A rental firm needs a vertical take-off flying-wing survey drone. Its customers map quarries, power lines and farmland where there is neither a runway nor room for a catapult. They are trained for a day, pack in a hurry and land in rough grass. Whatever they break must be replaced at the depot the same day, without sending back the whole aircraft.

One person carries it to the site in cases and rigs it. Wings and battery go on without tools, and a wing that is not fully home must show from outside. The customer must be able to cut the drives without relying on the autopilot, both at the aircraft and from a safe distance.

This is a middle-priced product. Cheap repair counts for more than the lowest purchase price. The firm charges 44.4 V batteries across its fleet and wants to keep that voltage.

| Need | Target or limit |
|---|---|
| Volume | 120 a year |
| Payload on the mount, camera unit included | 1 kg |
| Flight time | 2 h |
| Supply and power in cruise | 44.4 V, 220 W |
| Cruise speed | at least 18 m/s |
| Take-off mass, full payload | at most 11 kg |
| Width ready to fly (trailer platform) | at most 2,500 mm |
| Case floor for any packed piece | 1,000 x 1,000 mm |
| Flight load | 3.5 g |
| Landing | 0.5 m/s down with 1 m/s of drift |
| Camera travel | 120° to each side; 10° up to straight down |
| Air temperature | up to 45 °C, in full sun |

## Design

## What two hours and no runway ask for

I expect 23 N on each of four lift rotors, 92 N in all. Four 15-inch discs cover 0.456 m². Ideal hover power is 92^1.5 / √(2 × 1.2 × 0.456) = 843 W, or about 1,300 W at 65% efficiency. A 44.4 V, 13.5 Ah pack holds 599 Wh, so hovering alone would end after 28 minutes. The wing must carry the cruise. Two hours at 220 W take 440 Wh, and two minutes of hover 43 Wh.

The other cases are 3.5 g, which puts about 100 N on each outer wing at 9 kg and 130 N at 11 kg, and the drifting landing, at up to 310 N on a front leg and 400 N on the rear one.

## Layout

| Choice | Taken | Rejected, and why |
|---|---|---|
| Lift and thrust | Four fixed lift rotors, one pusher | Tilting rotors: cruise needs about 7 N (220 W × 0.6 / 18 m/s), hover 27 N each at 11 kg. One propeller suits both badly, and the tilt adds bearings and drives |
| Wing split | 480 mm body, two outer wings | Two halves: 1,100 mm each, too long for the case |
| Booms | Under the wings, 392.5 mm off centre | On the body's sides, at 240 mm: rotors (radius 190) and pusher (170) would overlap |
| Elevon hinge | Pulled-out steel wire | Bonded flexible strip: no quick change at the depot |

Span is 2,200 mm. Outer wings of 0.45 m² and a body of 0.21 m² give 0.66 m². At the cruise of 18 m/s and 9.1 kg the lift coefficient is 89 / (198 × 0.66) = 0.68. The section is reflexed because there is no tail.

The battery lies forward, over the camera. This puts the centre of gravity at y = -47, ahead of an estimated neutral point at -25. Three 15 mm foam stops let the pack move back for a heavier payload.

## Lift drives and booms

Each rotor gives 42 N on a full pack and 37 N on a spent one. At 11 kg it carries 27 N, so 1.37 times remains. Torque follows thrust: 0.95 × 23 / 42 = 0.52 N m, against 0.58 rated. At 11 kg it is 0.61 N m, above the rating but below the 0.95 peak, for short climbs and landings only. How long the motors bear that at 45 °C is still to be tested.

The booms are 22 x 1 aluminium tube. Full thrust bends one by 42 N × 347 mm = 14.6 N m at the front bolt. The lead holes leave a section modulus of about 190 mm³, so the stress is at most some 77 MPa, and up to three times that, 231 MPa, at a hole's edge. 6061-T6 yields at 276 MPa; fatigue at the holes is still to be worked out. The rear discs pass about 11 mm behind the trailing edge in plan. For cruise, a magnet and sensor in each drive let its controller park the rotor along the boom.

## Wings that come off without tools

Each wing slides onto two carbon tubes, and its incidence pin enters a plate in the body. The main tube is 20 x 17. At 3.5 g, 100 N acts 615 mm off centre. Taken to the longeron at 58 mm, this is 56 N m on 375 mm³, or 149 MPa, against some 570 MPa in compression for carbon cloth laid lengthwise. Outboard of the tube the 14 x 12 spar sees about 21 N m and 170 MPa if the skins carry nothing. At 11 kg both stresses rise by 30%, to 221 MPa at most.

A sprung bolt in the body drops into a keyhole in the wing's tongue. Once pressed to let the tongue in, it comes out again only when the wing is home, and its button shows this underneath. If it isn't pressed, it stops the tongue and leaves a gap of about 11 mm at the root.

ABS skins grow by about 90e-6 × 846 × 40 = 3 mm in the sun, and carbon hardly at all. The spar is therefore bonded only at root and saddle, and slides elsewhere.

## Legs for a drifting landing

Three legs stand on any ground, but these tip too easily; the four asked for below may rock on rough grass. The sideways share on a front leg is 139 N. At the sleeve's mouth, 125 mm above the rod's lower end, it bends the 6 mm carbon rod by 17.3 N m, or 820 MPa. That is high, even for pultruded carbon. An 8 mm rod would see some 345 MPa at the same load; it must be worked out with its sleeve and foot. A plain 10 mm spigot takes the moment into a metal socket, and an M5 stud only draws it home, so a leg screws on by hand.

## Steering and aiming

| Axis | Needed | Available, rated |
|---|---|---|
| Elevon | about 0.1 N m at 20 m/s and full travel (245 Pa × 0.017 m² × 0.036 m × 0.6) | 0.6 N m |
| Pusher | about 194 W at 18 m/s (215 W × 18 / 20) | 0.4 N m × 890 rad/s = 356 W |
| Camera pan | at most 0.013 N m to reach 90°/s in 0.1 s | 0.06 N m |
| Camera tilt | 0.008 N m, plus 0.008 for imbalance | 0.03 N m |

Arm and horn are both 20 mm long, so the servo turns the elevon 1:1. The camera's leads run through the pan motor's hollow shaft and the hollow tilt axle, and stops protect them from winding up.

## Pieces and processes at 120 a year

| Pieces | Material | Process, and what it asks |
|---|---|---|
| Body and wing skins | ABS, 1.3 and 0.8 mm | Vacuum forming and routing; open shapes, split at the seam |
| Ribs, bulkheads, longerons, decks | Birch plywood, 3 mm | Laser; flat parts that locate each other by slots |
| Wing cores | Rigid foam | Sawn and routed from both sides |
| Hatches, tail, elevons, winglets, saddles, gimbal | PA12 | Powder printing; walls from 0.8 mm, ways out for powder |
| Motor cups, pusher yoke | 6061-T6 | Milling |
| Leg sleeves; sockets | 7075-T6; 6061-T6 | Turning |
| Lock bolts; tongues | Stainless 303; 304 | Turning; laser |
| Plates, firewall, hinge lugs | 6061-T6 | Laser |
| Power board | FR4 | Etched, placed, coated |

Composite sandwich skins would be lighter but need hand lay-up for each set. Before their openings are cut, the formed skins weigh about 1.3 kg: (0.89 m² × 0.8 mm + 0.42 m² × 1.3 mm) × 1.05 g/cm³.

Motors, propellers, controllers, servos, autopilot, radio, stop receiver, fuses, camera, battery and carbon tubes are bought.

## Power, leads and the stop

Four lift motors at 20 A and the pusher at 21 A take 101 A, under the pack's 125 A fuse. That fuse alone would let a single lead burn first, so the power board has a 50 A fuse for each wing, which draws at most 40 A, and a 30 A one for the pusher. The avionics have a second feed with its own 3 A fuse. Pressed in, the arming button enables the drives, and the bus then holds them on, so a broken lead changes nothing in flight, though the button then has no effect either. Let out, it cuts them without the autopilot. On the tail it would be only some 180 mm from a rotor; it sits in the right winglet's root, some 0.52 m clear of the rotors and a whole span from the compass.

From a safe distance a hand-held transmitter cuts the drives. A command over the data link would have to pass through the autopilot, so the transmitter has its own receiver and antenna in the tail. The receiver closes a latching contact that pulls down the line that keeps the pack's output on, which works even with the button's lead broken. It closes on command only, so neither radio silence nor a break in the receiver's own lead changes anything in flight. With that lead broken the transmitter has no effect, so it is tried before each take-off.

A plug at each wing root carries power and signals, the right one also those of the arming button. A second pair mates as the boom is bolted to its saddle. Two silicone hoses join the nose probe to its sensor.

## Building and repairing it

Ribs and saddle are threaded onto the spar and laid with cores and strips into the lower skin; the upper skin closes the wing. In the body, frames come first, then shells and tail.

On site the body stays on its case until wings and battery are in. The legs follow, then the propellers, and the battery is plugged in last. At the depot a boom comes off with two M4 bolts, and an elevon by undoing its rod, removing the winglet and pulling the wire; on the right, the arming button is unplugged with the winglet.

## Check against the brief

The two rear legs asked for below are not yet in the model that follows; they, thicker and longer legs, the cruise power, the clear circle, the stall margin at 18 m/s and the tests of the plugs, of a failed rotor parking and of the drive stop hold up its release.

| Target | Verdict |
|---|---|
| 120 a year | Tooling is forming moulds, cradles and jigs; neither it nor the middle price and cheap repair asked for is costed yet |
| 1 kg payload | To be tested on the damped mount |
| 2 h | To be tested; at 18 m/s and 219 W with the standard camera, 2 × 219 + 43 = 481 Wh needed of 599, against 523 at 20 m/s; a full 1 kg would leave almost no reserve at 20 m/s, and is still to be measured at 18 |
| 44.4 V, 220 W | Voltage met; power in doubt. At 20 m/s my estimate is 240 W, a miss, so the autopilot is to be set to cruise at 18 m/s. Radio, autopilot, camera and servos still draw some 25 W, my estimate; at equal drag, 215 × 18 / 20 + 25 = 219 W with the standard camera, too close to count on until measured; a full 1 kg may still miss it, so mass or drag must come down, skins and plywood first |
| 18 m/s | To be tested; the power limit holds cruise to 18, which leaves nothing in hand. At 11 kg the lift coefficient is then 108 / (198 × 0.66) = 0.83, so the margin above the stall must be measured first |
| 11 kg | To be weighed; I aimed at 8 kg, my tally is about 9.1 kg with the standard camera |
| 2,500 mm wide | Met: 2,200 |
| Case floor | Met: wing with boom about 900 x 900, body 878 long, propellers off |
| 3.5 g | Tubes pass on paper, at 221 of 570 MPa; longerons, bonds and skins to be tested |
| Landing | Missed: on three legs it tips too easily. Four have to be worked out and then tested; the rods, front and rear, must become thicker |
| Camera travel | Met: 150° to each side, 20° up to 100° down |
| 45 °C and sun | To be tested, power board and skins first |
| Wings and battery without tools | Met: bolts, straps and hatch knobs work by hand; a wing short of home shows by a sunk button or an 11 mm gap |
| One person, trained for a day | Not shown: the packed cases have to be weighed, and rigging and packing tried with such a customer |
| Same-day depot repair | Wings, booms, elevons, legs and camera ball can be swapped from stock; missed for the body, whose shells are bonded; the depot must stock whole bodies, which ties up their electronics, and the rental firm has yet to decide on that |
| Drive stop | Provided without the autopilot in either path: at the aircraft by the button in the right winglet, from a distance by the stop receiver. Both to be tested, the receiver also for its range and with the button's lead broken |

Weak spots, accepted where no change or test is asked for:
- The formed skins and plywood cost mass and cruise power.
- Hover cannot survive the loss of one rotor; take-off and landing need a circle clear of people, still to be worked out.
- Two lift motors can draw the full 40 A rating of their root plug and of their boom plug; both must be tested so at 45 °C in full sun, and enlarged if they overheat.
- If rotor parking fails, little pitch stability remains; the controller must be set to report it and the autopilot to land then, and both be tried.
- The centre of gravity is only 77 mm inside the legs' tipping edge, and nearer without the battery. Two rear legs, as far apart as the front ones, must replace the single one; that gives 74 + 47 = 121 mm. Their seats are still to be worked out, as the body is only some 14 mm deep there and a leg's socket is 26 mm long.
- Propellers need tools.
- Legs and front motors cross some camera views.
- The camera ball clears the ground by 48 mm and the turning pusher by 35 mm, which is little in rough grass; the legs must become longer, worked out together with their thicker rods.

design.py (build123d, millimetres) builds the pieces and their assembly, and ends with product, the parts list, where each made piece names the folder of its shop programs. Its other words: bodies: what moves as one, the first standing still; joins: how the copies of a body hold; joints: a tree, each at 0 in the pose drawn; stops: copies that meet at the end of a range; loops: pins that close a linkage; springs: their two ends; cables: drawn only; order: each copy with the way it comes from, and how far; show: about six seconds of the product at work; yearly: how many are made in a year; spec: the ratings, loads, sizes and flows of such a product; drives: what moves each axis; tools: tool points with their payload; balances: it walks, flies, swims or balances. Part 1 of 5:

FILE: design.py
"""VTOL flying-wing survey drone: four lift rotors on two booms, a folding pusher, two elevons and a camera ball.

The airframe is built about its datum: x along the span (+x is the left wing), the nose toward -y, z = 0 the wing's chord plane.
"""
import math
from functools import cache

from build123d import *


DATUM = 180  # chord plane over the floor
SIDES = (1, -1)  # left, right
PLY, SLOT_PLAY = 3, 0.2
BOND = 0.15  # glue line
SEAT_PLAY = 2 * BOND  # on the diameter of a bonded round seat
M2_FREE, M25_FREE, M3_FREE, M4_FREE = 2.4, 2.9, 3.4, 4.5
PILOT_22, PILOT_29 = 1.7, 2.3  # for tapping screws 2.2 and 2.9
LEAD_IN = 0.5

ROOT, TIP, HALF_SPAN = 240, 1086, 1100
SWEEP = 25
ROOT_NOSE, ROOT_CHORD, TIP_CHORD = -218, 352, 175
ROOT_THICK, TIP_THICK = 37, 19
CAMBER, REFLEX = 0.17, 0.8  # the camber line crosses the chord at this share and turns up
WING_SKIN, BODY_SKIN = 0.8, 1.3
SEAM = 0.08  # half the glue line between an upper and a lower skin; the seam is flat, without washout
NOSE_LAP, NOSE_WALL = 14, 1.2  # both skins are bonded over a strip inside the leading edge
CHORD_SHARES = [(1 - math.cos(math.pi * k / 22)) / 2 for k in range(23)]
BODY_STEP, BODY_END = 8, 165
# x, leading edge, trailing edge, hump in front and behind, keel in front and behind, crease under the strake
BODY = [(0, -347, 176, 65, 66, 35, 41, 0),
        (35, -341, 175, 60, 56, 33, 35, 0),
        (62, -329, 173, 51, 33, 28, 21, 0),
        (90, -311, 167, 38, 0.3, 18, 0.3, 2),
        (120, -289, 149, 22, 0, 8, 0, 5),
        (160, -259, 139, 7, 0, 2, 0, 3),
        (200, -237, 135, 1, 0, 0, 0, 0),
        (ROOT, ROOT_NOSE, ROOT_NOSE + ROOT_CHORD, 0, 0, 0, 0, 0)]
CREASE_WIDTH = 18
BLISTER_X, BLISTER = 97, [(54, 5, 0.8), (58, 11, 3.5), (70, 16, 6.5), (105, 16, 7), (135, 13, 4), (150, 8, 0.8)]  # under the tail's roots: y, half width, depth

# ---- Hatches
HATCH = (-285, 91, 20, 76, 57, 14)  # front: y, half width, corner radius; the same behind
BELLY = (-4, 64, 10, 171, 42, 3)
HATCH_GAP, RIM_LAP, RIM_WALL = 0.4, 9, 1.5
HATCH_KNOBS = [(s * x, y) for x, y in ((73, -274), (69, -160), (58.5, -45), (48.5, 60)) for s in SIDES]
HATCH_RIB, EDGE_RIB, CROSS_RIBS = 1.2, (-260, 7, 0.8), ((-215, -85), 6)  # thickness; start, depth and play in the rim; places and depth
GRIP, GRIP_Y = (4, 30, 12), 30  # a fin to lift the hatch by
GASKET, GASKET_EDGE, GASKET_GROOVE, GASKET_FLOOR, GASKET_PLAY = (3, 3), 1, 1.75, 1.25, 0.2  # foam under the hatch's edge, squeezed by 37% at the knobs and by 19% between them in cruise
BELLY_SCREWS = [(51, 5), (0, 3), (-51, 5), (31, 155), (-31, 155)]
BELLY_DRAIN = (0, 43)
PAD_D, PAD_LOW, PAD_HIGH, BOSS_DEPTH = 8, -0.6, 1.6, 8  # screw pads, measured from the mould line

# ---- Tail: y, half width, widest line, top, bottom, roundness
TAIL_ROOT_HALF = 85
PUSH_Z, TAIL_END, TAIL_END_R = 25, 440, 26
TAIL = [(190, 75, 2, 65, -39, 0.5), (230, 67, 6, 62, -34, 0.9), (290, 56, 12, 59, -26, 1), (360, 43, 18, 55, -15, 1),
        (TAIL_END, TAIL_END_R, PUSH_Z, PUSH_Z + TAIL_END_R, PUSH_Z - TAIL_END_R, 1)]
TAIL_WALL, COWL_Y, SPIGOT, SPIGOT_PLAY = 1, 370, 20, 0.25
TAIL_KNOB_X, TAIL_KNOB_Y, TAIL_KNOB_Z, TAIL_KNOB_BOSS = 42, 380, 20, 6
KNOB_BLOCK, END_WALL = (13, 18, 18), 3  # the blocks for the knobs' inserts grow out of the wall that carries the firewall
TAIL_PORT = (80, 186, 5)  # face of the side bosses for the antennas of stop receiver (left) and control (right)
TAIL_WINDOW, TAIL_WINDOW_Z, TAIL_PEG_X, TAIL_PEG_D = (38, 42), 12, 48, 5
OUTLET_Y, OUTLET = 354, (30, 12)
SHELF_Y, SHELF_Z = 255, 2  # for the pusher's controller

# ---- Frame of the centre body
LONGERON_X, LONGERON_NOSE, LONGERON_TOP = 58, -308, 30
FRONT_FRAME_Y, MAIN_FRAME_Y, REAR_FRAME_Y = -187, -27, BODY_END - PLY
HALVING_Z, TAB = -4, 12
DECK_Z, TRAY_Z, PAYLOAD_DECK_Z, NOSE_SHELF = 20, 1, -20, 24
MAIN_JOINER, REAR_JOINER = (-12, 3, 20, 17, 0.1), (60, 0, 10, 8, 0.3)  # y, z, outside, inside and play of the carbon tubes
# Sockets, pin plates and lock blocks of all bodies and wings are bonded on the mandrels of one master jig, so that any wing fits any body
SOCKET_WALL, JOINER_TAPER = 1, 4
PIN_Y, PIN_Z, PIN_D, PIN_FLOAT = -170, 4, 8, 1  # incidence pin; its slot lets it float along the chord
PLUG_Y, PLUG_Z, PLUG, PLUG_HOLES, PLUG_POLES = -62, 5, (53, 12.5, 0.8), 47, 31  # wing-root plug: D-sub 17W2, shell size 3
PLUG_BODY, PLUG_SHELL, PLUG_FRAME, PLUG_RECESS = (41, 10.5, 12), 39, (60, 19, 7), 1.2
PLUG_MATED = 2 * (PLY + PLUG_RECESS)  # between the backs of a D-sub pair's flanges
# Wing lock: a sprung steel bolt stands in a keyhole in the wing's tongue. Pressed in, it brings its neck into the keyhole's slot; it comes out again only when the wing is home
LOCK_X, LOCK_Y, TONGUE_W, TONGUE_T, TONGUE_TIP = 210, 16, 18, 2, 9
LOCK_BOSS, LOCK_FACE, LOCK_ROOF, LOCK_BORE = 14, -11, 11, 8.4
BOLT_D, BOLT_NECK, BOLT_TOP, BOLT_END, BOLT_STROKE, BOLT_BORE, BOLT_FLOOR = 8, 4, 6, -13, 4.4, 5.2, 0
KEEPER, KEEPER_AT = (2.2, 16), (9, 3.2, -3)  # a screw beside the neck keeps the bolt in and ends its stroke both ways
LOCK_SPRING = (4.8, 0.5, 8, 15)  # outside, wire, coils and free length: 3.4 N at rest, 7.2 N pressed

# ---- Legs, antennas and probe
FRONT_LEG, FRONT_LEG_TOP, REAR_LEG_Y, REAR_LEG_TOP = (225, -197), -13, 74, -50
LEG_BOSS, LEG_D, SLEEVE_D, SLEEVE_L, SLEEVE_BORE_L = 18, 6, 12, 32, 30
LEG_SOCKET, LEG_BORE, LEG_SPIGOT, LEG_PLAY = (14, 26), 10, 15, 0.04  # the sleeve's plain spigot bears the leg's moment in a bonded metal socket
LEG_THREAD, LEG_STUD, LEG_RELIEF, LEG_CHAMFER = 5, 10.5, 3.8, 0.4  # the stud at the spigot's tip only draws it home
FOOT_D, FOOT_T, FOOT_SEAT, FOOT_GRIP = 9, 10, 8, 0.4  # a landing at 0.5 m/s squeezes the rubber under each rod by 5
LEG_POST, POST_FLOOR, POST_WALL, POST_REACH = 24, -40, 2.2, 30  # the rear leg's seat
ANTENNA_X, ANTENNA_FACE, ANTENNA_BOSS, ANTENNA_L, SMA = 192, -246, 12, 105, 6.35  # SMA: 1/4-36 thread
PROBE_FACE, PROBE_BOSS, PROBE_D, PROBE_L = -353, 9, 4, 60

# ---- Wing structure
# The adhesive is elastic polyurethane. The spar is bonded at root and saddle only and slides in ribs and cores, so the skins can grow in the sun
SOCKET_RIB_X, REAR_SOCKET_END = 437, 398.5  # the rear joiner is the shorter, so a wing starts on the main one alone
SPAR_SHARE, SPAR_Z, SPAR_D, SPAR_BORE, SPAR_END = 0.22, 3, 14, 12, 1068
RIB_NOSE, RIB_TAIL, RIB_WEB = 2.5, 16, 5
CORE_ROOT, CORE_TIP, CORE_TAIL = 270, 1070, 40  # behind the cores, a bead of adhesive joins the skins
CORE_WEB, CORE_WINDOW, CORE_R = 6, (115, 41), 6.2  # over the widest window the skin bears 3 MPa; flight puts 0.7 into it for each g
LANE_W, LANE_Y, LANE_Z = 7, -30, 2  # the way of the light leads

# ---- Elevons; the hinge frame has X along the hinge, Y aft and its origin in the pushrod's plane
ELEVON_IN, ELEVON_OUT, ELEVON_GAP = 560, 1004, 2
ROD_X, HINGE_Y, HINGE_SWEEP = 617, 190, 15.5
ELEVON_NOSE_R, ELEVON_WALL, ELEVON_EDGE = (5.5, 4.5), 0.8, 1.2
ELEVON_POSE, ELEVON_THROW = 7, 25
ELEVON_SPLIT, ELEVON_SPIGOT = 185, 12  # two bonded halves, to fit the printer
SKIN_EDGE, REAR_SPAR_Y = -6.2, -9.7
LUGS, LUG_T, LUG_R, LUG_TONGUE, LUG_REACH, WIRE_D = (-32, 175, 375), 2, 3, 4, 5, 2
LUG_PLAYS = (0.6, 4, 4)  # only the lug at the horn locates the elevon
WIRE_START, WIRE_HOOK, WIRE_BEND, WIRE_POINT = -57, 11, 3, 0.7  # the wire's hook lies under the winglet; it is pulled out to change an elevon
WIRE_BORE, KNUCKLE = 2.2, 12  # drilled so far to each side of a lug
FUNNEL, KNUCKLE_LEAD_IN = 6, (3.6, 1)  # mouths of the cones that catch the wire's point after a bay, and after a lug
ROD_L, ARM_L, ARM_T, BALL_W, LINK_L = 100, 20, 2.5, 5, 15
HORN_FOOT, HORN_SEAT, HORN_FOOT_Y = 16, -3, 12
SERVO, SERVO_AXIS, SERVO_X, SERVO_EARS = (35.5, 30, 10), 7.5, -8, [(-20, 11), (-20, -26)]  # slim wing servo
COVER, COVER_AT, COVER_Z, COVER_T = (58, 62), (-18, -106), -10.6, 1.2
COVER_SCREWS = [(x, y) for x in (-42, -17) for y in (-132, -80)]
FAIRING_X, FAIRING = -1.5, [(-135, 6, 3), (-130, 14, 8), (-121, 18, 14), (-106, 19, 17), (-76, 19, 17)]  # Y, width, depth

# ---- Winglets: z, leading edge, chord, thickness
WINGLET_X, WINGLET_WALL, WINGLET_BAYS = 1094, 0.8, ((0.025, 0.245), (0.255, 0.515), (0.525, 0.85))  # hollow between these shares of the chord
WINGLET = [(-13, 200, 128, 6), (-8, 181, 166, 11), (0, 174, 181, 12), (14, 176, 178, 12), (60, 192, 154, 11), (205, 243, 88, 7), (222, 251, 76, 6), (230, 262, 56, 4)]
WINGLET_SCREWS = [(246, 2.5), (288, 1)]
COMPASS, COMPASS_AT = (22, 22, 6), (1084.5, 267, 0)  # under the left winglet, 670 from the nearest power lead or motor
BUTTON_AT, BUTTON_D, BUTTON_L, BUTTON_RECESS = (1096, 267, 3), 8, 18, 13  # the arming button, sunk into the right winglet, 520 clear of the rotors
BUTTON_BAYS = ((0.025, 0.245), (0.255, 0.47), (0.56, 0.85))  # the right winglet's bays leave a solid web round the button

# ---- Booms and lift drives; the wing has 4 degrees of incidence against the booms, and the rotors are centred on the centre of gravity
BOOM_X, BOOM_Y, BOOM_Z, INCIDENCE, ROTOR_Y = 392.5, -35, -42, 4, 420
BOOM_D, BOOM_WALL = 22, 1
BOOM_BOLTS, SPACER_D = (-73, 122), 6
# Boom plug: D-sub 7W2, shell size 2, for supply and both throttles. Its halves are screwed to boom and saddle, and mate as the boom is bolted up
BOOM_PLUG, BOOM_PLUG_HOLES, BOOM_POLES, BOOM_PLUG_BODY, BOOM_PLUG_SHELL = (39.1, 12.5, 0.8), 33.3, 13.7, (27.5, 10.5, 5), 24.7
BOOM_PLUG_Y, BOOM_PLUG_Z, SOLDER_CUP = -14, 27, (5.5, 14.5)  # the cups' diameter, and their reach behind the flange
CARRIER, CARRIER_PLAY, CARRIER_FOOT = (45, 15), 0.6, 8  # the plug's carrier pilots it in the saddle
LEAD_BUSH = (11, 9, 3)  # nylon bush in the cups' lead holes: shank, bore, length
SADDLE_W, SADDLE_SPAN, PYLON_SPAN, PYLON_FOOT, SADDLE_WALL, SADDLE_WEB = 20, (-121, 103), (-118, 100), 7, 1.7, 1.3
CUP_D, CUP_H, CUP_WALL, CUP_FLOOR, CUP_BLEND = 54, 25, 1.5, 3, 12
GRILLE_D, GRILLE_SLOT, GRILLE_PITCH = 30, 3, 5.5  # in the cups' plates, under the controllers
NECK_D, NECK_FROM, NECK_END, BOOM_SEAT, CUP_BOLT_Y, CUP_PASSAGE = 27, 30, 52, 28, 42, 14
CUP_SCREW_R, CUP_SCREW_ANGLES, CUP_BOSS_R, CUP_CORNER, CUP_PLATE_T = 22.5, (0, 180, 270), 4, 4.5, 1.5
MOTOR_PCD, SHAFT_CLEAR, LEAD_HOLE, LEAD_HOLE_D = 25, 12, (13, 13), LEAD_BUSH[0] + 0.1  # four M3 on a 25 circle
LIFT_MOTOR = (54, 27, 47, 14)  # bell, height, stator diameter and stack
INDEX_MAGNET, INDEX_SENSOR = (6, 2.5), (16, 3)  # by these each controller parks its rotor along the boom for cruise
HUB_D, HUB_H, HUB_PILOT, HUB_HOLES, HUB_PLATE_T = 24, 5, 4, 12, 2  # 4 pilot, two M3 at 12
# radius, chord, thickness, pitch angle of a 15 x 7 rotor: 42 N at 7,700 rpm on a full pack and 37 N on a spent one, against 23 N in hover
ROTOR_BLADE = [(9, 14, 3.6, 0), (16, 17, 4, 6), (30, 25, 4, 16), (52, 36, 3.6, 25), (80, 40, 3, 20), (118, 35, 2.4, 14), (155, 26, 1.8, 11), (182, 15, 1.2, 9), (190, 5, 0.8, 9)]
ROTOR_POSES = (-15, 45, -20, 2)  # left front, left rear, right front, right rear

# ---- Pusher. The motor's base faces forward and is screwed to the tail, so its leads end ahead of the bell and the cowl carries nothing
PUSH_MOTOR, LEAD_OUT = (42, 40, 35, 22), (11, 24.5)  # the lug for its leads: width and reach
FIREWALL_Y, FIREWALL_T, FIREWALL_OVAL, FIREWALL_DROP = COWL_Y + SPIGOT, 2, (33, 28.5), 3
MOUNT_R, MOUNT_ANGLES, VENT_R, VENT_D = 27, (35, 145, 195, 345), 16.5, 11
PUSH_SHAFT, PUSH_COLLAR = 6, 14
YOKE, BLADE_PIN_R, BLADE_ROOT, BLADE_ROOT_R, FORK_PLAY = (50, 10, 16), 20, 8, 5, 0.2
PUSH_BLADE = [(9, 7, 6, 0), (16, 9, 5.5, 30), (34, 18, 4.4, 36), (60, 25, 3.4, 28), (90, 25, 2.6, 21), (120, 19, 1.9, 16), (142, 11, 1.2, 14), (150, 4, 0.8, 13)]
PUSH_POSE, BLADE_FOLDS = 138, (0, 70)

# ---- Camera ball, about its centre; X is the tilt axis, the camera looks along -Y
BALL_Y, BALL_Z, BALL_R, BALL_WALL, DRUM_HALF, BALL_GAP = -246, -82, 50, 1.6, 25, 1
PAN_POSE, TILT_POSE = -17, 12
WELL_D, WELL_WALL, WELL_RIM = 112, 1.5, -48
WINDOW, WINDOW_Y, WINDOW_T = (26, 36), -43, 2
LID_R, LID_T, LID_SCREW_X, LID_SCREW_R, LID_SCREW_ANGLES = 41, 2, 20, 43.4, (-125, -5, 115)
BRIDGE_Z, BRIDGE_T, BRIDGE_R, BRIDGE_SCREW = 52, 5, 40, (31, 10)
PAN_MOTOR, TILT_MOTOR = (40, 18, 25), (35, 15, 19)  # diameter, height, screw circle
GIMBAL_BORE, BUSH_D, TILT_BEARING, AXLE_SHOULDER, AXLE_FLANGE = 7, 9, (10, 19, 5), 12.5, 17
CAMERA, CAMERA_Y, CAMERA_SCREWS = (30, 62, 38), -4, [(-28, 0), (21, 12), (21, -12)]
STOP_R, STOP_D, TILT_STOPS = 25, 6, (140, 300)  # stops 10 to 15 degrees past the ranges keep the leads from winding up
PAYLOAD_SQUARE, PLATE_T = 60, 2  # four dampers on a 60 square
DAMPER_D, DAMPER_H, DAMPER_NECK, DAMPER_WALL = 14, 10, 7, 1.2  # hollow balls of 2 N/mm: the camera swings at 22 Hz, the rotors hover at 90

# ---- Equipment
# The battery lies over the camera, which brings the centre of gravity to y = -47, 6.5% of the mean chord ahead of the neutral point at y = -25 with the rotors parked
BATTERY, BATTERY_Y, BATTERY_EDGE, STRAP_YS, STRAP_W, STRAP_T = (108, 214, 56), -179, 12, (-171, -84.5), 25, 1.2
STOPS, STOP_T = 3, 15  # each foam stop that is moved from behind the battery to its front trims the centre of gravity 4.5 aft, for a heavier payload
BATTERY_PLUG, BATTERY_PLUG_AT, BATTERY_POLES = (32, 14, 34), (16, 37, 65), 16  # AS150U, on top of the pack, with a finger's room on both sides
AUTOPILOT, AUTOPILOT_AT = (85, 40, 33), (-5, -3.5)  # 3.5 or more clear all round
GEL_PAD, GEL_PADS = (10, 10, 5), (72, 28)  # 0.7 N/mm each: the autopilot swings at 30 Hz
BOARD, BOARD_Y, BOARD_HOLES, STANDOFF_H = (100, 60, 1.6), 50, (92, 52), 8
# On the board: plus and minus of the soldered leads, and the keyed sockets of the light ones
BOARD_PADS = {"battery": [(45.5, -16), (45.5, -2)], "left wing": [(18, -21), (18, -9)], "right wing": [(-18, -21), (-18, -9)], "pusher": [(-6, -21), (-6, -9)]}
BOARD_SOCKETS = {"left wing": (45.5, 12), "right wing": (-45.5, 12), "gimbal": (-29.4, 25.5), "autopilot power": (-16, 25.5), "autopilot signals": (9, 25.5), "pusher": (24.6, 25.5), "radio": (33, 25.5),
                 "pack": (-28.5, -25.5), "stop receiver": (38.7, 16)}
FUSE, WING_FUSES, PUSHER_FUSE = (8, 12, 5), [(18, 5), (-18, 5)], (0, 5)  # on top of the board, in the plus of each branch
RADIO, RADIO_Y, RADIO_SCREWS = (70, 54, 18), 114, (58, 42)
GROUND_PLANE, GNSS_STANDOFF_H = (68, 52, 1.5), 25  # the satellite antenna stands over the radio, higher than battery and autopilot
WALL_Y = BATTERY_Y - BATTERY[1] / 2 - PLY  # a wall under the nose shelf's edge stops the battery, or the foam in front of it
SENSOR_X, SENSOR_Y = -24, WALL_Y + PLY - NOSE_SHELF / 2

AIR = Pos(0, 0, DATUM)
BASE = (Align.CENTER, Align.CENTER, Align.MIN)
TOP = (Align.CENTER, Align.CENTER, Align.MAX)
CUT = Mode.SUBTRACT


# ================================================================ The mould line

def through(rows, at, level=False):
    """The row at a place between the given ones, on curves that never overshoot; level: they start level."""
    rates = [[(v - u) / (b[0] - a[0]) for u, v in zip(a, b)] for a, b in zip(rows, rows[1:])]
    first = [1] + [0] * len(rows[0]) if level else rates[0]
    slopes = [first, *([2 * p * q / (p + q) if p * q > 0 else 0 for p, q in zip(a, b)] for a, b in zip(rates, rates[1:])), rates[-1]]
    k = max(0, min(len(rows) - 2, sum(r[0] <= at for r in rows) - 1))
    h = rows[k + 1][0] - rows[k][0]
    t = (at - rows[k][0]) / h
    return [(1 + 2 * t) * (1 - t) ** 2 * a + t * (1 - t) ** 2 * h * p + t * t * (3 - 2 * t) * b + t * t * (t - 1) * h * q
            for a, b, p, q in zip(rows[k], rows[k + 1], slopes[k], slopes[k + 1])][1:]


def steps(first, last, count):
    return [first + (last - first) * k / count for k in range(count + 1)]


def wing_nose(x):
    return ROOT_NOSE + (abs(x) - ROOT) * math.tan(math.radians(SWEEP))


@cache
def station(x):
    """Leading edge, trailing edge, thickness and the body's bulges at x."""
    if x < ROOT:
        nose, tail, *bulges = through(BODY, x, level=True)
        return nose, tail, ROOT_THICK, *bulges
    share = (x - ROOT) / (TIP - ROOT)
    return wing_nose(x), wing_nose(x) + ROOT_CHORD + (TIP_CHORD - ROOT_CHORD) * share, ROOT_THICK + (TIP_THICK - ROOT_THICK) * share, 0, 0, 0, 0, 0


def half_thickness(u):
    """NACA four-digit thickness form, at the share u of the chord."""
    return 5 * (0.2969 * math.sqrt(u) - 0.126 * u - 0.3516 * u**2 + 0.2843 * u**3 - 0.1036 * u**4)


def mould_line(x, u, side):
    nose, tail, thick, hump, hump_end, keel, keel_end, crease = station(abs(x))
    y = nose + (tail - nose) * u
    front, rear = (hump, hump_end) if side > 0 else (keel - crease * math.exp(-((y - wing_nose(x)) / CREASE_WIDTH) ** 2), keel_end)
    bulge = math.sqrt(1 - (1 - u) ** 6) * (front + (rear - front) * u**2)
    return y, CAMBER * (tail - nose) * u * (1 - u) * (REFLEX - u) + side * (SEAM + thick * half_thickness(u) + bulge)


def skin_point(x, u, side, out=0.0):
    """A point of the upper (1) or lower (-1) mould line, or that far outside it."""
    y, z = mould_line(x, u, side)
    (y0, z0), (y1, z1) = mould_line(x, max(u - 1e-4, 0), side), mould_line(x, min(u + 1e-4, 1), side)
    (y2, z2), (y3, z3) = mould_line(x - 0.5, u, side), mould_line(x + 0.5, u, side)
    run = math.hypot(y1 - y0, z1 - z0)
    ny, nz = (-side * (z1 - z0) / run, side * (y1 - y0) / run) if u else (-1, 0)
    out *= math.hypot(1, ny * (y3 - y2) + nz * (z3 - z2))
    return x, y + ny * out, z + nz * out


def height(x, y, side, out=0.0):
    low, high = 0.0, 1.0
    for _ in range(22):
        u = (low + high) / 2
        low, high = (u, high) if skin_point(x, u, side, out)[1] < y else (low, u)
    return skin_point(x, u, side, out)[2]


def clear_height(places, side, gap=BOND):
    """How far up or down a frame reaches without touching the skin at any of these places."""
    return side * min(side * height(x, y, side, -gap) for x, y in places)


def on_skin(x, y, side):
    """The place on the mould line, with z pointing out."""
    normal = Vector(height(x - 1, y, side) - height(x + 1, y, side), height(x, y - 1, side) - height(x, y + 1, side), 2) * side
    return Plane((x, y, height(x, y, side)), z_dir=normal).location


def curve(points):
    return Edge.make_spline([Vector(p) for p in points], parameters=list(range(len(points))))


def band(first, second):
    """The face between two curves."""
    return Face(Wire([curve(first), Edge.make_line(first[-1], second[-1]), curve(second), Edge.make_line(first[0], second[0])]))


def skin_section(x, side, inner, outer, bevel=0.0):
    """A wall on the mould line, cut square at the trailing edge or bevelled there."""
    nose, tail = station(abs(x))[:2]
    last = lambda out: 1 - (skin_point(x, 1, side, out)[1] - tail + bevel * out) / (tail - nose) if out > 0 else 1
    return band(*([skin_point(x, u * last(out), side, out) for u in CHORD_SHARES] for out in (outer, inner)))


def outer_section(x, out):
    return band(*([skin_point(x, u, side, out) for u in CHORD_SHARES] for side in SIDES))


def room_section(x, front, rear):
    """The room between the skins at x."""
    return band(*([(x, y, height(x, y, side, -BOND)) for y in (front + (rear - front) * k**2 for k in steps(0, 1, 12))] for side in SIDES))


def nose_section(x):
    """A wall inside the leading edge, which reaches NOSE_LAP over and under the seam."""
    def shares(side):
        low, high = 0.0, 0.2
        for _ in range(22):
            u = (low + high) / 2
            low, high = (u, high) if math.dist(mould_line(x, u, side), (station(x)[0], 0)) < NOSE_LAP else (low, u)
        return [u * k**2 for k in steps(0.2, 1, 4)]

    def line(out):
        return [*(skin_point(x, u, 1, out) for u in reversed(shares(1))), (*skin_point(x, 0, 1, out)[:2], 0), *(skin_point(x, u, -1, out) for u in shares(-1))]

    return band(line(-BOND), line(-BOND - NOSE_WALL))


def core_section(x):
    return band(*([skin_point(x, u, side, -BOND) for u in CHORD_SHARES[2:-2]] for side in SIDES))


def body_sections(side, inner, outer, half=ROOT - BOND):
    return [skin_section(x, side, inner, outer, 0.3) for x in steps(-half, half, round(2 * half / BODY_STEP))]


def tail_section(y, wall=0.0):
    """The tail starts with the body's flared section and becomes an ellipse."""
    first = (BODY_END, TAIL_ROOT_HALF, 0, height(0, BODY_END, 1, BODY_SKIN), height(0, BODY_END, -1, BODY_SKIN), 0)
    half, mid, top, bottom, roundness = through([first, *TAIL], y)
    points = []
    for k in range(32):
        c, s, side = math.cos(k * math.pi / 16), math.sin(k * math.pi / 16), 1 if k < 16 else -1
        flared = height(TAIL_ROOT_HALF * c, BODY_END, side, BODY_SKIN) / first[3 if side > 0 else 4] if k % 16 else 0
        rise = flared + (abs(s) - flared) * roundness
        points.append(Vector((half - wall * (1 + 4 * (1 - roundness))) * c, y, mid + ((top if side > 0 else bottom) - side * wall - mid) * rise))
    return Face(Wire([Edge.make_spline(points, periodic=True, parameters=list(range(33)))]))


def tail_sections(front, rear, wall=0.0):
    return [tail_section(y, wall) for y in steps(front, rear, max(2, round((rear - front) / 12)))]


def spar_y(x):
    nose, tail = station(x)[:2]
    return nose + SPAR_SHARE * (tail - nose)


SPAR_SWEEP = math.degrees(math.atan2(spar_y(TIP) - spar_y(ROOT), TIP - ROOT))


def hinge_y(x, aft=0.0):
    """y at x of the line that runs so far behind the elevon's hinge."""
    return HINGE_Y + (x - ROD_X) * math.tan(math.radians(HINGE_SWEEP)) + aft / math.cos(math.radians(HINGE_SWEEP))


def along_hinge(x):
    return (x - ROD_X) / math.cos(math.radians(HINGE_SWEEP))


# ================================================================ Places

def facing(point, way):
    return Plane(point, z_dir=way).location


def grid(size, x=0.0, y=0.0):
    return [(x + u * size[0] / 2, y + v * size[1] / 2) for u in SIDES for v in SIDES]


def polar(radius, angles):
    return [(radius * math.cos(math.radians(a)), radius * math.sin(math.radians(a))) for a in angles]


def hinge(s):
    return Pos(s * ROD_X, HINGE_Y) * Rot(0, 0, s * HINGE_SWEEP)


def leading_edge(s):
    return Pos(s * ROOT, ROOT_NOSE) * Rot(0, 0, s * SWEEP)


def boom(s):
    return Pos(s * BOOM_X, BOOM_Y, BOOM_Z) * Rot(INCIDENCE, 0, 0)


def rib_place(s, x):
    return Plane.YZ.offset(x if s > 0 else -x - PLY).location


def frame_place(y):
    return Plane.XZ.offset(-y - PLY).location


UP, DOWN, AFT, FORE, LEFT, RIGHT = (0, 0, 1), (0, 0, -1), (0, 1, 0), (0, -1, 0), (1, 0, 0), (-1, 0, 0)
CROSS, DIAGONALS = (0, 90, 180, 270), (45, 135, 225, 315)
HATCH_SEATS = [on_skin(x, y, 1) for x, y in HATCH_KNOBS]
BELLY_SEATS = [on_skin(x, y, -1) for x, y in BELLY_SCREWS]
TAIL_SEATS = [facing((s * TAIL_KNOB_X, TAIL_KNOB_Y, TAIL_KNOB_Z), (s, 0, 0)) for s in SIDES]
TAIL_PORTS = [facing((s * TAIL_PORT[0], *TAIL_PORT[1:]), (s, 0, 0.2)) for s in SIDES]
FIREWALL = Pos(0, FIREWALL_Y, PUSH_Z) * Rot(-90, 0, 0)  # Z points aft, Y down
MOUNT_HOLES = polar(MOUNT_R, MOUNT_ANGLES)
MOUNT_SEATS = [FIREWALL * Pos(x, y) for x, y in MOUNT_HOLES]
LID_SEATS = {s: [Pos(s * LID_SCREW_X, 0, 0) * Rot(a - 90, 0, 0) * Pos(0, 0, LID_SCREW_R) for a in LID_SCREW_ANGLES] for s in SIDES}


def socket_d(joiner):
    return joiner[2] + 2 * SOCKET_WALL


# ================================================================ Outlines that several pieces share

def rounded(points, radius):
    face = Face(Wire.make_polygon(points))
    return face.fillet_2d(radius, face.vertices())


def hatch_plan(hatch, grow=0.0):
    front, front_half, front_r, rear, rear_half, rear_r = hatch
    corners = [(front_half + grow, front - grow), (rear_half + grow, rear + grow), (-rear_half - grow, rear + grow), (-front_half - grow, front - grow)]
    face = Face(Wire.make_polygon(corners))
    face = face.fillet_2d(max(front_r + grow, 2), face.vertices().sort_by(Axis.Y)[:2])
    return face.fillet_2d(max(rear_r + grow, 2), face.vertices().sort_by(Axis.Y)[-2:])


def round_plan(x, y, d):
    return Face(Wire.make_circle(d / 2, Plane((x, y, 0))))


def hatchway_plan(play):
    """The opening in the hatch's rim, less the play."""
    return hatch_plan(HATCH, -RIM_LAP - play) - [round_plan(x, y, 2 * (PAD_D - 0.5 + play)) for x, y in HATCH_KNOBS]


def lane_plan(width, start, end):
    along = (Vector(end) - Vector(start)).normalized() * width / 2
    across = along.rotate(Axis.Z, 90)
    return rounded([Vector(start) - along - across, Vector(end) + along - across, Vector(end) + along + across, Vector(start) - along + across], 3.2)


def cover_plan(grow=0.0):
    """In the hinge frame."""
    return rounded([(COVER_AT[0] + u * (COVER[0] / 2 + grow), COVER_AT[1] + v * (COVER[1] / 2 + grow)) for u, v in ((-1, -1), (1, -1), (1, 1), (-1, 1))], 3 + grow)


def pylon_plan(grow=0.0):
    half, (front, rear) = SADDLE_W / 2 - 0.5 + grow, PYLON_SPAN
    return rounded([(BOOM_X - half, front - grow), (BOOM_X + half, front - grow), (BOOM_X + half, rear + grow), (BOOM_X - half, rear + grow)], half - 1)


def elevon_bay_plan():
    inner, outer = ELEVON_IN - ELEVON_GAP, ELEVON_OUT + ELEVON_GAP
    return rounded([(inner, hinge_y(inner, SKIN_EDGE)), (outer, hinge_y(outer, SKIN_EDGE)), (outer, hinge_y(outer, 52)), (inner, hinge_y(inner, 52))], 2.1)


def wing_windows(side):
    below = {"servo bay": hinge(1) * cover_plan(0.3), "saddle": pylon_plan(0.3)}
    return {"elevon bay": elevon_bay_plan(), **(below if side < 0 else {})}


def body_windows(side):
    if side > 0:
        return {"top hatch": hatch_plan(HATCH)}
    return {"belly panel": hatch_plan(BELLY), "camera well": round_plan(0, BALL_Y, WELL_D + 2 * WELL_WALL + 0.6),
            **{f"leg {k}": round_plan(s * FRONT_LEG[0], FRONT_LEG[1], LEG_BOSS + 0.6) for k, s in enumerate(SIDES, 1)},
            **{f"wing lock {k}": round_plan(s * LOCK_X, LOCK_Y, LOCK_BOSS + 0.6) for k, s in enumerate(SIDES, 1)}}


NOSE_HOLES = [(0, PROBE_FACE, PROBE_BOSS + 0.5), *((s * ANTENNA_X, ANTENNA_FACE, ANTENNA_BOSS + 0.5) for s in SIDES)]  # x, y, diameter
NOSE_HOLE_DEPTH, NOSE_SEAT_HALF = 22, 10


def rib_outline(x, nose=RIB_NOSE):
    front, rear = station(x + PLY)[0] + nose, station(x)[1] - RIB_TAIL
    ys = [front + (rear - front) * k**2 for k in steps(0, 1, 20)]
    return band(*([(y, clear_height([(x, y), (x + PLY, y)], side)) for y in ys] for side in SIDES))


def lightening(first, last, reach):
    """A window between two places of a frame; reach(place, side) is the frame's edge."""
    return rounded([(p, reach(p, side) - side * RIB_WEB) for p, side in ((first, -1), (last, -1), (last, 1), (first, 1))], 2)


def rib_window(x, front, rear):
    return lightening(front, rear, lambda y, side: height(x + PLY, y, side))


def frame_edge(y, first, last, side):
    return [(x, clear_height([(x, y), (x, y + PLY)], side)) for x in steps(first, last, round(abs(last - first) / 6))]


def blade_sections(rows, plane, hand=1):
    """Lens sections of a propeller blade along the plane's normal."""
    sections = []
    for r in steps(rows[0][0], rows[-1][0], 16):
        chord, thick, pitch = through(rows, r)
        lens = band(*([(chord * u / 2, side * (0.2 + (thick / 2 - 0.2) * (1 - u * u)), 0) for u in steps(-1, 1, 4)] for side in SIDES))
        sections.append(plane.offset(r).location * Rot(0, 0, hand * pitch) * lens)
    return sections


def blister_section(y, wall=0.0):
    half, depth = through(BLISTER, y)
    turns = steps(0, math.pi, 10)
    seat = [(x, height(x, y, -1, BODY_SKIN + BOND)) for x in (BLISTER_X + (half - 2.5 * wall) * math.cos(a) for a in turns)]
    return band([(x, y, z + wall) for x, z in seat], [(x, y, z - 1 + wall / 2 - (depth - wall) * math.sin(a)) for (x, z), a in zip(seat, turns)])


def fin_section(z, wall=0.0, bay=(0, 1)):
    nose, chord, thick = through(WINGLET, z)
    shares = [bay[0] + (bay[1] - bay[0]) * u for u in CHORD_SHARES]
    return band(*([(WINGLET_X + side * (0.1 + (thick - 0.6) * half_thickness(u) + ELEVON_EDGE / 2 * u - wall), nose + chord * u, z) for u in shares] for side in SIDES))


def elevon_section(place, wall=0.0):
    """A round nose and two straight flanks, square to the hinge."""
    first, last = along_hinge(ELEVON_IN), along_hinge(ELEVON_OUT)
    share = (place - first) / (last - first)
    r = ELEVON_NOSE_R[0] + (ELEVON_NOSE_R[1] - ELEVON_NOSE_R[0]) * share - wall
    chords = [(station(x)[1] - hinge_y(x)) * math.cos(math.radians(HINGE_SWEEP)) for x in (ELEVON_IN, ELEVON_OUT)]
    chord = chords[0] + (chords[1] - chords[0]) * share - 13 * wall
    top, bottom, tail_top, tail_bottom = (place, 0.12 * r, 0.993 * r), (place, 0.12 * r, -0.993 * r), (place, chord, ELEVON_EDGE / 2), (place, chord, -ELEVON_EDGE / 2)
    return Face(Wire([Edge.make_three_point_arc(top, (place, -r, 0), bottom), *Wire.make_polygon([bottom, tail_bottom, tail_top, top], close=False).edges()]))


def fairing_section(y, width, depth, wall=0.0):
    half, low = width / 2 - wall, COVER_Z - depth + wall
    face = Face(Wire.make_polygon([(FAIRING_X + u, y + wall * (y < FAIRING[1][0]), z) for u, z in ((-half, low), (half, low), (half, COVER_Z + COVER_T + wall), (-half, COVER_Z + COVER_T + wall))]))
    return face.fillet_2d(0.6 * half, face.vertices().sort_by(Axis.Z)[:2])


def other_hand(part):
    with BuildPart() as mirrored:
        add(part.mirror(Plane.YZ))
    return mirrored.part


# ================================================================ Centre body

def body_shell(side):
    with BuildPart() as shell:
        loft(body_sections(side, 0, BODY_SKIN))
        split(bisect_by=Plane.XZ.offset(BOND - BODY_END))
        extrude(list(body_windows(side).values()), 120, dir=(0, 0, side), mode=CUT)
        for x, y, d in NOSE_HOLES:
            with Locations(facing((x, y, 0), AFT)):
                Cylinder(d / 2, NOSE_HOLE_DEPTH, align=BASE, mode=CUT)
    return shell.part


def make_upper_shell():
    return body_shell(1)


def make_lower_shell():
    return body_shell(-1)


def panel(side, plan, seats, holes=()):
    with BuildPart() as cover:
        loft(body_sections(side, 0, BODY_SKIN, 104))
        with BuildSketch():
            add(hatch_plan(plan, -HATCH_GAP))
            split(bisect_by=Plane.XZ.offset(HATCH_GAP - BODY_END))
        extrude(amount=120, dir=(0, 0, side), mode=Mode.INTERSECT)
        with Locations(*[seat * Pos(0, 0, PAD_LOW) for seat in seats]):
            Cylinder(PAD_D / 2, PAD_HIGH - PAD_LOW, align=BASE)
            Cylinder(M3_FREE / 2, 10, mode=CUT)
        for x, y, d in holes:
            extrude(round_plan(x, y, d), 120, dir=(0, 0, side), mode=CUT)
    return cover.part


def panel_rim(side, plan, opening, seats, wall, notches=()):
    """The ledge under a panel, bonded inside the shell, with a boss for each M3 insert."""
    with BuildPart() as rim:
        loft(body_sections(side, -BOND - wall, -BOND, 104))
        with BuildSketch():
            add(hatch_plan(plan, RIM_LAP))
            add(hatch_plan(opening, -RIM_LAP), mode=CUT)
            with Locations(*[(seat.position.X, seat.position.Y) for seat in seats]):
                Circle(PAD_D - 0.5)
            for notch in notches:  # lets a driver through
                add(round_plan(*notch, 8), mode=CUT)
            split(bisect_by=Plane.XZ.offset(LEAD_IN - REAR_FRAME_Y))
        extrude(amount=120, dir=(0, 0, side), mode=Mode.INTERSECT)
        with Locations(*[seat * Pos(0, 0, PAD_LOW) for seat in seats]):
            with Locations((0, 0, -0.4)):
                Cylinder(PAD_D / 2 + 0.5, BOSS_DEPTH, align=TOP)
            Cylinder(PAD_D / 2 + 1, 3, align=BASE, mode=CUT)
            CounterBoreHole(M3_FREE / 2, 2, 4, BOSS_DEPTH + 1)
    return rim.part


def hatch_ribs(plan, depth):
    """Ribs that hang plumb under the hatch."""
    def section(x):
        top = [(x, y, height(x, y, 1, BODY_SKIN / 2)) for y in steps(HATCH[0], HATCH[3], 16)]
        return band(top, [(x, y, z - BODY_SKIN / 2 - depth) for x, y, z in top])

    with BuildPart() as ribs:
        loft([section(x) for x in steps(-HATCH[1], HATCH[1], 22)])
        extrude(plan, 120, dir=UP, mode=Mode.INTERSECT)
    return ribs.part


def make_top_hatch():
    """A rib follows the rim's opening from knob to knob, and two more cross the crown."""
    (start, edge_depth, play), (places, cross_depth) = EDGE_RIB, CROSS_RIBS
    with BuildSketch() as edge:
        add(hatchway_plan(play))
        add(hatchway_plan(play + HATCH_RIB), mode=CUT)
        split(bisect_by=Plane.XZ.offset(-start), keep=Keep.BOTTOM)
    with BuildSketch() as cross:
        with Locations(*[(0, y) for y in places]):
            Rectangle(2 * HATCH[1], HATCH_RIB)
        add(hatchway_plan(play + HATCH_RIB / 2), mode=Mode.INTERSECT)
    with BuildPart() as grip:
        with Locations(on_skin(0, GRIP_Y, 1) * Pos(0, 0, BODY_SKIN / 2)):
            Box(*GRIP, align=BASE)
        fillet(grip.edges().filter_by(lambda edge: abs(edge.length - GRIP[0]) < 0.01).sort_by(Axis.Z)[-2:], GRIP[2] / 2)
    with BuildPart() as hatch:
        add(panel(1, HATCH, HATCH_SEATS))
        for feature in (grip.part, hatch_ribs(edge.sketch, edge_depth), hatch_ribs(cross.sketch, cross_depth)):
            add(feature)
    return hatch.part


def make_hatch_gasket(grow=0.0):
    """The tape stands square to the skin all round."""
    outline, floor, half = hatch_plan(HATCH, -GASKET_EDGE - GASKET[0] / 2).wire(), -BOND - GASKET_GROOVE, GASKET[0] / 2 + grow

    def section(edge, share):
        seat = Plane(on_skin(*tuple(edge @ share)[:2], 1))
        sideways = seat.z_dir.cross(edge % share).normalized()
        return [seat.origin + sideways * across + seat.z_dir * up for across, up in ((-half, floor), (half, floor), (half, floor + GASKET[1]), (-half, floor + GASKET[1]))]

    faces = []
    for edge in outline.order_edges():
        rails = [curve(points) for points in zip(*(section(edge, share) for share in steps(0, 1, 6 + round(edge.length / 25))))]
        faces += [Face.make_surface_from_curves(rails[k - 1], rails[k]) for k in range(len(rails))]
    with BuildPart() as tape:
        add(Solid(Shell(faces)))
    return tape.part


def make_hatch_rim():
    """Thick under the gasket and the knobs, thin where it laps the shell."""
    wall = GASKET_GROOVE + GASKET_FLOOR
    with BuildPart() as rim:
        add(panel_rim(1, HATCH, HATCH, HATCH_SEATS, wall))
        with BuildPart(mode=CUT):
            loft(body_sections(1, -wall - 2 * BOND, -BOND - RIM_WALL, 104))
            extrude(hatch_plan(HATCH, RIM_LAP + 1) - hatch_plan(HATCH, 2), 120, dir=UP, mode=Mode.INTERSECT)
        add(make_hatch_gasket(GASKET_PLAY), mode=CUT)
    return rim.part


def make_belly_panel():
    return panel(-1, BELLY, BELLY_SEATS, [(0, REAR_LEG_Y, LEG_BOSS + 1), (*BELLY_DRAIN, 4)])


def make_belly_rim():
    return panel_rim(-1, BELLY, (*BELLY[:3], BELLY_SCREWS[-1][1] + 3, BELLY[4] + 2, 14), BELLY_SEATS, RIM_WALL, STANDOFF_HOLES[::2])


def make_tail_cone():
    spigot_wall = TAIL_WALL + SPIGOT_PLAY
    with BuildPart() as tail:
        loft(tail_sections(BODY_END, COWL_Y))
        with Locations(*TAIL_PORTS):
            Cylinder(8, 20, align=TOP)
        loft(tail_sections(BODY_END + PLY, COWL_Y - 4, TAIL_WALL), mode=CUT)
        loft(tail_sections(COWL_Y, FIREWALL_Y, spigot_wall))
        with BuildPart(mode=CUT):  # the spigot's hollow, round the blocks and bosses for the inserts
            loft(tail_sections(COWL_Y - 5, FIREWALL_Y - END_WALL, spigot_wall + 1.6))
            with Locations(*[seat.position for seat in TAIL_SEATS]):
                Box(2 * KNOB_BLOCK[0], *KNOB_BLOCK[1:], mode=CUT)
            with Locations(*MOUNT_SEATS):
                Cylinder(PAD_D / 2 + 0.5, BOSS_DEPTH, align=TOP, mode=CUT)
        with BuildSketch(Plane(FIREWALL)):  # for cooling air, the motor's screws and its leads
            Circle(PUSH_MOTOR[0] / 2)
            Rectangle(LEAD_OUT[0] + 2, LEAD_OUT[1] + 2, align=(Align.CENTER, Align.MIN))
        extrude(amount=-END_WALL - 1, mode=CUT)
        with BuildPart():  # shelf for the pusher's controller
            loft(tail_sections(SHELF_Y - 24, SHELF_Y + 24, TAIL_WALL / 2))
            with Locations((0, SHELF_Y, SHELF_Z)):
                Box(160, 40, RIM_WALL, align=TOP, mode=Mode.INTERSECT)
        with BuildSketch(Plane.XZ.offset(-BODY_END)):
            with Locations((0, TAIL_WINDOW_Z)):
                Ellipse(*TAIL_WINDOW)
        extrude(amount=-PLY - 1, mode=CUT)
        with Locations(*[facing((s * TAIL_PEG_X, BODY_END, 0), FORE) for s in SIDES]):
            Cone(TAIL_PEG_D / 2, TAIL_PEG_D / 2 - 0.2, PLY + 1, align=BASE)
        with Locations(*MOUNT_SEATS, *[seat * Pos(0, 0, -TAIL_KNOB_BOSS) for seat in TAIL_SEATS]):
            CounterBoreHole(M3_FREE / 2, 2, 4, BOSS_DEPTH + 0.5)
        for s in SIDES:  # slots that the cowl's bosses slide into
            with BuildSketch(Plane.YZ.offset(s * (TAIL_KNOB_X - TAIL_KNOB_BOSS))):
                with Locations((TAIL_KNOB_Y + SPIGOT / 2, TAIL_KNOB_Z)):
                    SlotCenterToCenter(SPIGOT, PAD_D + 2)
            extrude(amount=s * TAIL_KNOB_BOSS, mode=CUT)
        with Locations(*TAIL_PORTS):
            Cylinder((SMA + SEAT_PLAY) / 2, 24, align=TOP, mode=CUT)
        with BuildSketch():
            with Locations((0, OUTLET_Y)):
                SlotOverall(*OUTLET)
        extrude(amount=-40, mode=CUT)
    return tail.part


def make_motor_cowl():
    with BuildPart() as cowl:
        loft(tail_sections(COWL_Y, TAIL_END))
        loft(tail_sections(COWL_Y - 1, TAIL_END - 6, TAIL_WALL), mode=CUT)
        with Locations(facing((0, TAIL_END, PUSH_Z), AFT)):
            Hole(PUSH_MOTOR[0] / 2 + 2, 8)  # the motor's cooling air leaves here
        with Locations(*TAIL_SEATS):
            Cylinder(PAD_D / 2, TAIL_KNOB_BOSS, align=TOP)
            Cylinder(M3_FREE / 2, 16, mode=CUT)
    return cowl.part


def make_left_blister():
    with BuildPart() as blister:
        loft([blister_section(y) for y in (54, 56, 59, 64, *steps(70, 150, 6))])
        loft([blister_section(y, 1) for y in steps(62, 140, 6)], mode=CUT)
    return blister.part


def make_right_blister():
    return other_hand(make_left_blister())


def make_camera_well():
    with BuildPart() as well:
        Cylinder(WELL_D / 2 + WELL_WALL, PAYLOAD_DECK_Z - WELL_RIM, align=BASE)
        Hole(WELL_D / 2)
        fillet(well.edges().group_by(Axis.Z)[0], 0.6)
    return well.part


# ---- Frames, each flat on z = 0

def cross_frame(y, open_half, level, windows):
    """A bulkhead from root rib to root rib, cut down to level under the hatch."""
    half = ROOT - PLY
    bottom, top = frame_edge(y, -half, half, -1), frame_edge(y, open_half, half, 1)
    with BuildSketch() as frame:
        with BuildLine():
            Spline(bottom)
            Line(bottom[-1], top[-1])
            Spline(top)
            Polyline(top[0], (open_half - 8, level), (8 - open_half, level), (-open_half, top[0][1]))
            Spline([(-x, z) for x, z in top])
            Line((-half, top[-1][1]), bottom[0])
        make_face()
        for s in SIDES:
            with Locations((s * (half + PLY / 2), SPAR_Z)):
                Rectangle(PLY, TAB)
            with Locations((s * (LONGERON_X + PLY / 2), HALVING_Z)):
                Rectangle(PLY + SLOT_PLAY, 60, align=(Align.CENTER, Align.MIN), mode=CUT)
            for first, last in windows:
                add(lightening(*sorted((s * first, s * last)), lambda x, side: min(height(x, y, side), level) - 2 * side), mode=CUT)
        with Locations((0, -20)):
            RectangleRounded(56, 22, 6, mode=CUT)  # for cooling air
    return frame.sketch


TRAY_TONGUE, DECK_TAB_X = 70, 42


def make_front_bulkhead():
    with BuildPart() as frame:
        with BuildSketch():
            add(cross_frame(FRONT_FRAME_Y, 94, LONGERON_TOP, [(68, 98), (112, 142), (156, 180)]))
            with Locations((0, TRAY_Z)):  # the battery tray lies on it
                Rectangle(2 * LONGERON_X, 60, align=(Align.CENTER, Align.MIN), mode=CUT)
            with Locations(*[(s * DECK_TAB_X, PAYLOAD_DECK_Z + PLY / 2) for s in SIDES]):
                Rectangle(TAB + SLOT_PLAY, PLY + SLOT_PLAY, mode=CUT)
        extrude(amount=PLY)
    return frame.part


def make_main_bulkhead():
    with BuildPart() as frame:
        with BuildSketch():
            add(cross_frame(MAIN_FRAME_Y, 82, DECK_Z + PLY, [(67, 92), (132, 164), (174, 208)]))
            with Locations((0, TRAY_Z)):  # takes the battery tray's tongue
                RectangleRounded(TRAY_TONGUE + 12, 14, 5, align=(Align.CENTER, Align.MIN), mode=CUT)
        extrude(amount=PLY)
    return frame.part


def make_rear_bulkhead():
    half = 72
    with BuildPart() as frame:
        with BuildSketch():
            add(band(*(frame_edge(REAR_FRAME_Y, -half, half, side) for side in SIDES)))
            with Locations((0, TAIL_WINDOW_Z)):
                Ellipse(*TAIL_WINDOW, mode=CUT)
            with GridLocations(2 * LONGERON_X + PLY, 0, 2, 1):
                Rectangle(PLY + SLOT_PLAY, TAB + SLOT_PLAY, mode=CUT)
            with GridLocations(2 * TAIL_PEG_X, 0, 2, 1):
                Circle((TAIL_PEG_D + SLOT_PLAY) / 2, mode=CUT)
        extrude(amount=PLY)
    return frame.part

def make_longeron():
    edge = lambda ys, gap: [(y, clear_height([(LONGERON_X, y), (LONGERON_X + PLY, y)], -1, gap)) for y in ys]
    fore, aft = edge(steps(LONGERON_NOSE, MAIN_FRAME_Y + 1, 24), BOND), edge(steps(MAIN_FRAME_Y + 2, REAR_FRAME_Y, 12), 2 * RIM_WALL)  # behind, it clears the belly rim
    with BuildPart() as longeron:
        with BuildSketch():
            with BuildLine():
                Spline(fore)
                Line(fore[-1], aft[0])
                Spline(aft)
                Polyline(aft[-1], (REAR_FRAME_Y, -TAB / 2), (BODY_END, -TAB / 2), (BODY_END, TAB / 2), (REAR_FRAME_Y, TAB / 2), (REAR_FRAME_Y, DECK_Z),
                         (MAIN_FRAME_Y + PLY, DECK_Z), (MAIN_FRAME_Y + PLY, LONGERON_TOP), (LONGERON_NOSE, LONGERON_TOP), fore[0])
            make_face()
            with Locations(*[(y + PLY / 2, HALVING_Z) for y in (FRONT_FRAME_Y, MAIN_FRAME_Y)]):
                Rectangle(PLY + SLOT_PLAY, 60, align=(Align.CENTER, Align.MAX), mode=CUT)
            for joiner in (MAIN_JOINER, REAR_JOINER):
                with Locations(joiner[:2]):
                    Circle((socket_d(joiner) + SEAT_PLAY) / 2, mode=CUT)
            for y, z, length, depth in ((-240, 16, 70, 14), (-214, -9, 40, 11), (-126, 16, 90, 14), (-143, -16, 60, 22), (-68, -16, 60, 22), (27, -7, 38, 36), (113, -3, 70, 28)):
                with Locations((y, z)):
                    RectangleRounded(length, depth, 5, mode=CUT)
        extrude(amount=PLY)
    return longeron.part


def make_battery_tray():
    front, rear = BATTERY_Y - BATTERY[1] / 2 - 14, MAIN_FRAME_Y
    with BuildPart() as tray:
        with BuildSketch():
            with Locations((0, (front + rear) / 2)):
                Rectangle(2 * LONGERON_X, rear - front)
            with Locations((0, rear + PLY / 2)):
                Rectangle(TRAY_TONGUE, PLY)
            for y, length in ((-231, 80), (sum(STRAP_YS) / 2, 52), (-52, 30)):  # the first leaves the gimbal's screws open
                with Locations((0, y)):
                    RectangleRounded(84, length, 8, mode=CUT)
            with Locations(*[(s * LONGERON_X, y) for s in SIDES for y in STRAP_YS]):
                Rectangle(2 * LONGERON_X - BATTERY[0], STRAP_W + 2, mode=CUT)
            with Locations(*[(s * DECK_TAB_X, WALL_Y + PLY / 2) for s in SIDES]):
                Rectangle(TAB + SLOT_PLAY, PLY + SLOT_PLAY, mode=CUT)
        extrude(amount=PLY)
    return tray.part


def make_battery_wall():
    """From the tray, in which its tabs stand, up to the nose shelf."""
    with BuildPart() as wall:
        with BuildSketch():
            with Locations((0, TRAY_Z + PLY)):
                Rectangle(2 * LONGERON_X, LONGERON_TOP - TRAY_Z - PLY, align=(Align.CENTER, Align.MIN))
                with GridLocations(2 * DECK_TAB_X, 0, 2, 1):
                    Rectangle(TAB, PLY, align=(Align.CENTER, Align.MAX))
        extrude(amount=PLY)
    return wall.part


def make_battery_stop():
    """A foam block that stands snugly on the tray, between the longerons."""
    with BuildPart() as stop:
        with BuildSketch():
            Rectangle(2 * LONGERON_X, LONGERON_TOP - TRAY_Z - PLY, align=(Align.CENTER, Align.MIN))
        extrude(amount=STOP_T)
    return stop.part


def make_payload_deck():
    with BuildPart() as deck:
        with BuildSketch():
            Circle(LONGERON_X)
            Rectangle(2 * LONGERON_X, FRONT_FRAME_Y - BALL_Y, align=(Align.CENTER, Align.MIN))
            with Locations(*[(s * DECK_TAB_X, FRONT_FRAME_Y - BALL_Y + PLY / 2) for s in SIDES]):
                Rectangle(TAB, PLY)
            Circle(STOP_R + STOP_D, mode=CUT)  # also the way in for cooling air
            with Locations((0, STOP_R - 2)):  # pan stop
                Rectangle(8, 2 * STOP_D, align=(Align.CENTER, Align.MIN))
            with GridLocations(PAYLOAD_SQUARE, PAYLOAD_SQUARE, 2, 2):
                Circle(DAMPER_NECK / 2, mode=CUT)
        extrude(amount=PLY)
    return deck.part


def make_nose_shelf():
    with BuildPart() as shelf:
        with BuildSketch():
            RectangleRounded(2 * (LONGERON_X + PLY), NOSE_SHELF, 3)
        extrude(amount=PLY)
    return shelf.part


STANDOFF_HOLES, RADIO_HOLES = grid(BOARD_HOLES, y=BOARD_Y), grid(RADIO_SCREWS, y=RADIO_Y)


def make_equipment_deck():
    front = MAIN_FRAME_Y + PLY
    with BuildPart() as deck:
        with BuildSketch():
            with Locations((0, (front + REAR_FRAME_Y) / 2)):
                Rectangle(2 * (LONGERON_X + PLY), REAR_FRAME_Y - front)
            with Locations(*STANDOFF_HOLES, *RADIO_HOLES):
                Circle(M3_FREE / 2, mode=CUT)
            with Locations(AUTOPILOT_AT, (0, BOARD_Y - 15)):  # the second lets the heavy leads down
                RectangleRounded(54, 26, 6, mode=CUT)
            with Locations(*[(s * 44, RADIO_Y + 2) for s in SIDES]):
                RectangleRounded(16, 64, 6, mode=CUT)
        extrude(amount=PLY)
    return deck.part


def root_rib(x, in_wing):
    """Body and wing meet rib to rib. In the body, pin and tongue pass freely to their plate and block."""
    play = SLOT_PLAY if in_wing else 2.5
    with BuildPart() as rib:
        with BuildSketch():
            add(rib_outline(x))
            for joiner in (MAIN_JOINER, REAR_JOINER):
                with Locations(joiner[:2]):
                    Circle((socket_d(joiner) + SEAT_PLAY) / 2, mode=CUT)
            with Locations((PIN_Y, PIN_Z)):
                Circle((PIN_D + play) / 2, mode=CUT)
            with Locations((PLUG_Y, PLUG_Z)):
                RectangleRounded(PLUG[0] + 1, PLUG[1] + 1, 1, mode=CUT)
            with Locations((LOCK_Y, TONGUE_T / 2)):
                Rectangle(TONGUE_W + play, TONGUE_T + play, mode=CUT)
            add(rib_window(x, -122, -98), mode=CUT)
            if in_wing:
                add(spar_hole(x), mode=CUT)
            else:
                with Locations((LOCK_Y, KEEPER_AT[2])):  # lets a driver through to the lock's keeper
                    SlotCenterToCenter(2 * KEEPER_AT[1], 6, mode=CUT)
                with Locations(*[(y + PLY / 2, SPAR_Z) for y in (FRONT_FRAME_Y, MAIN_FRAME_Y)]):
                    Rectangle(PLY + SLOT_PLAY, TAB + SLOT_PLAY, mode=CUT)
        extrude(amount=PLY)
    return rib.part


def make_body_rib():
    return root_rib(ROOT - PLY, False)


def make_pin_plate():
    with BuildPart() as plate:
        with BuildSketch():
            RectangleRounded(24, 18, 3)
            SlotOverall(PIN_D + SLOT_PLAY + PIN_FLOAT, PIN_D + SLOT_PLAY, mode=CUT)
        extrude(amount=PLATE_T)
    return plate.part


PLUG_SCREWS = [(s * PLUG_HOLES / 2, 0) for s in SIDES]


def make_plug_frame():
    """Bonded behind a root rib. Plug and socket are screwed to it through the rib's window, and float 0.4 until the screws are tight."""
    with BuildPart() as frame:
        Box(*PLUG_FRAME, align=TOP)
        fillet(frame.edges().filter_by(Axis.Z), 2)
        Box(PLUG[0] + 1, PLUG[1] + 1, PLUG_RECESS, align=TOP, mode=CUT)
        Box(PLUG_BODY[0] + 0.8, PLUG_BODY[1] + 0.8, PLUG_FRAME[2], align=TOP, mode=CUT)
        with Locations(*PLUG_SCREWS):
            Hole(PILOT_22 / 2)
    return frame.part


# ---- Seats

def make_left_leg_seat():
    """It fills the corner between both shells, the body rib and the front bulkhead."""
    x, y = FRONT_LEG
    with BuildPart() as seat:
        loft([room_section(place, y - 13, FRONT_FRAME_Y) for place in (x - 18, x, ROOT - PLY)])
        with Locations((x, y, FRONT_LEG_TOP)):
            Cylinder(LEG_BOSS / 2, -FRONT_LEG_TOP, align=BASE)
        with Locations(facing((x, y, FRONT_LEG_TOP), DOWN)):
            CounterSinkHole((LEG_SOCKET[0] + SEAT_PLAY) / 2, LEG_SOCKET[0] / 2 + LEAD_IN, LEG_SOCKET[1], 90)
    return seat.part


def make_right_leg_seat():
    return other_hand(make_left_leg_seat())
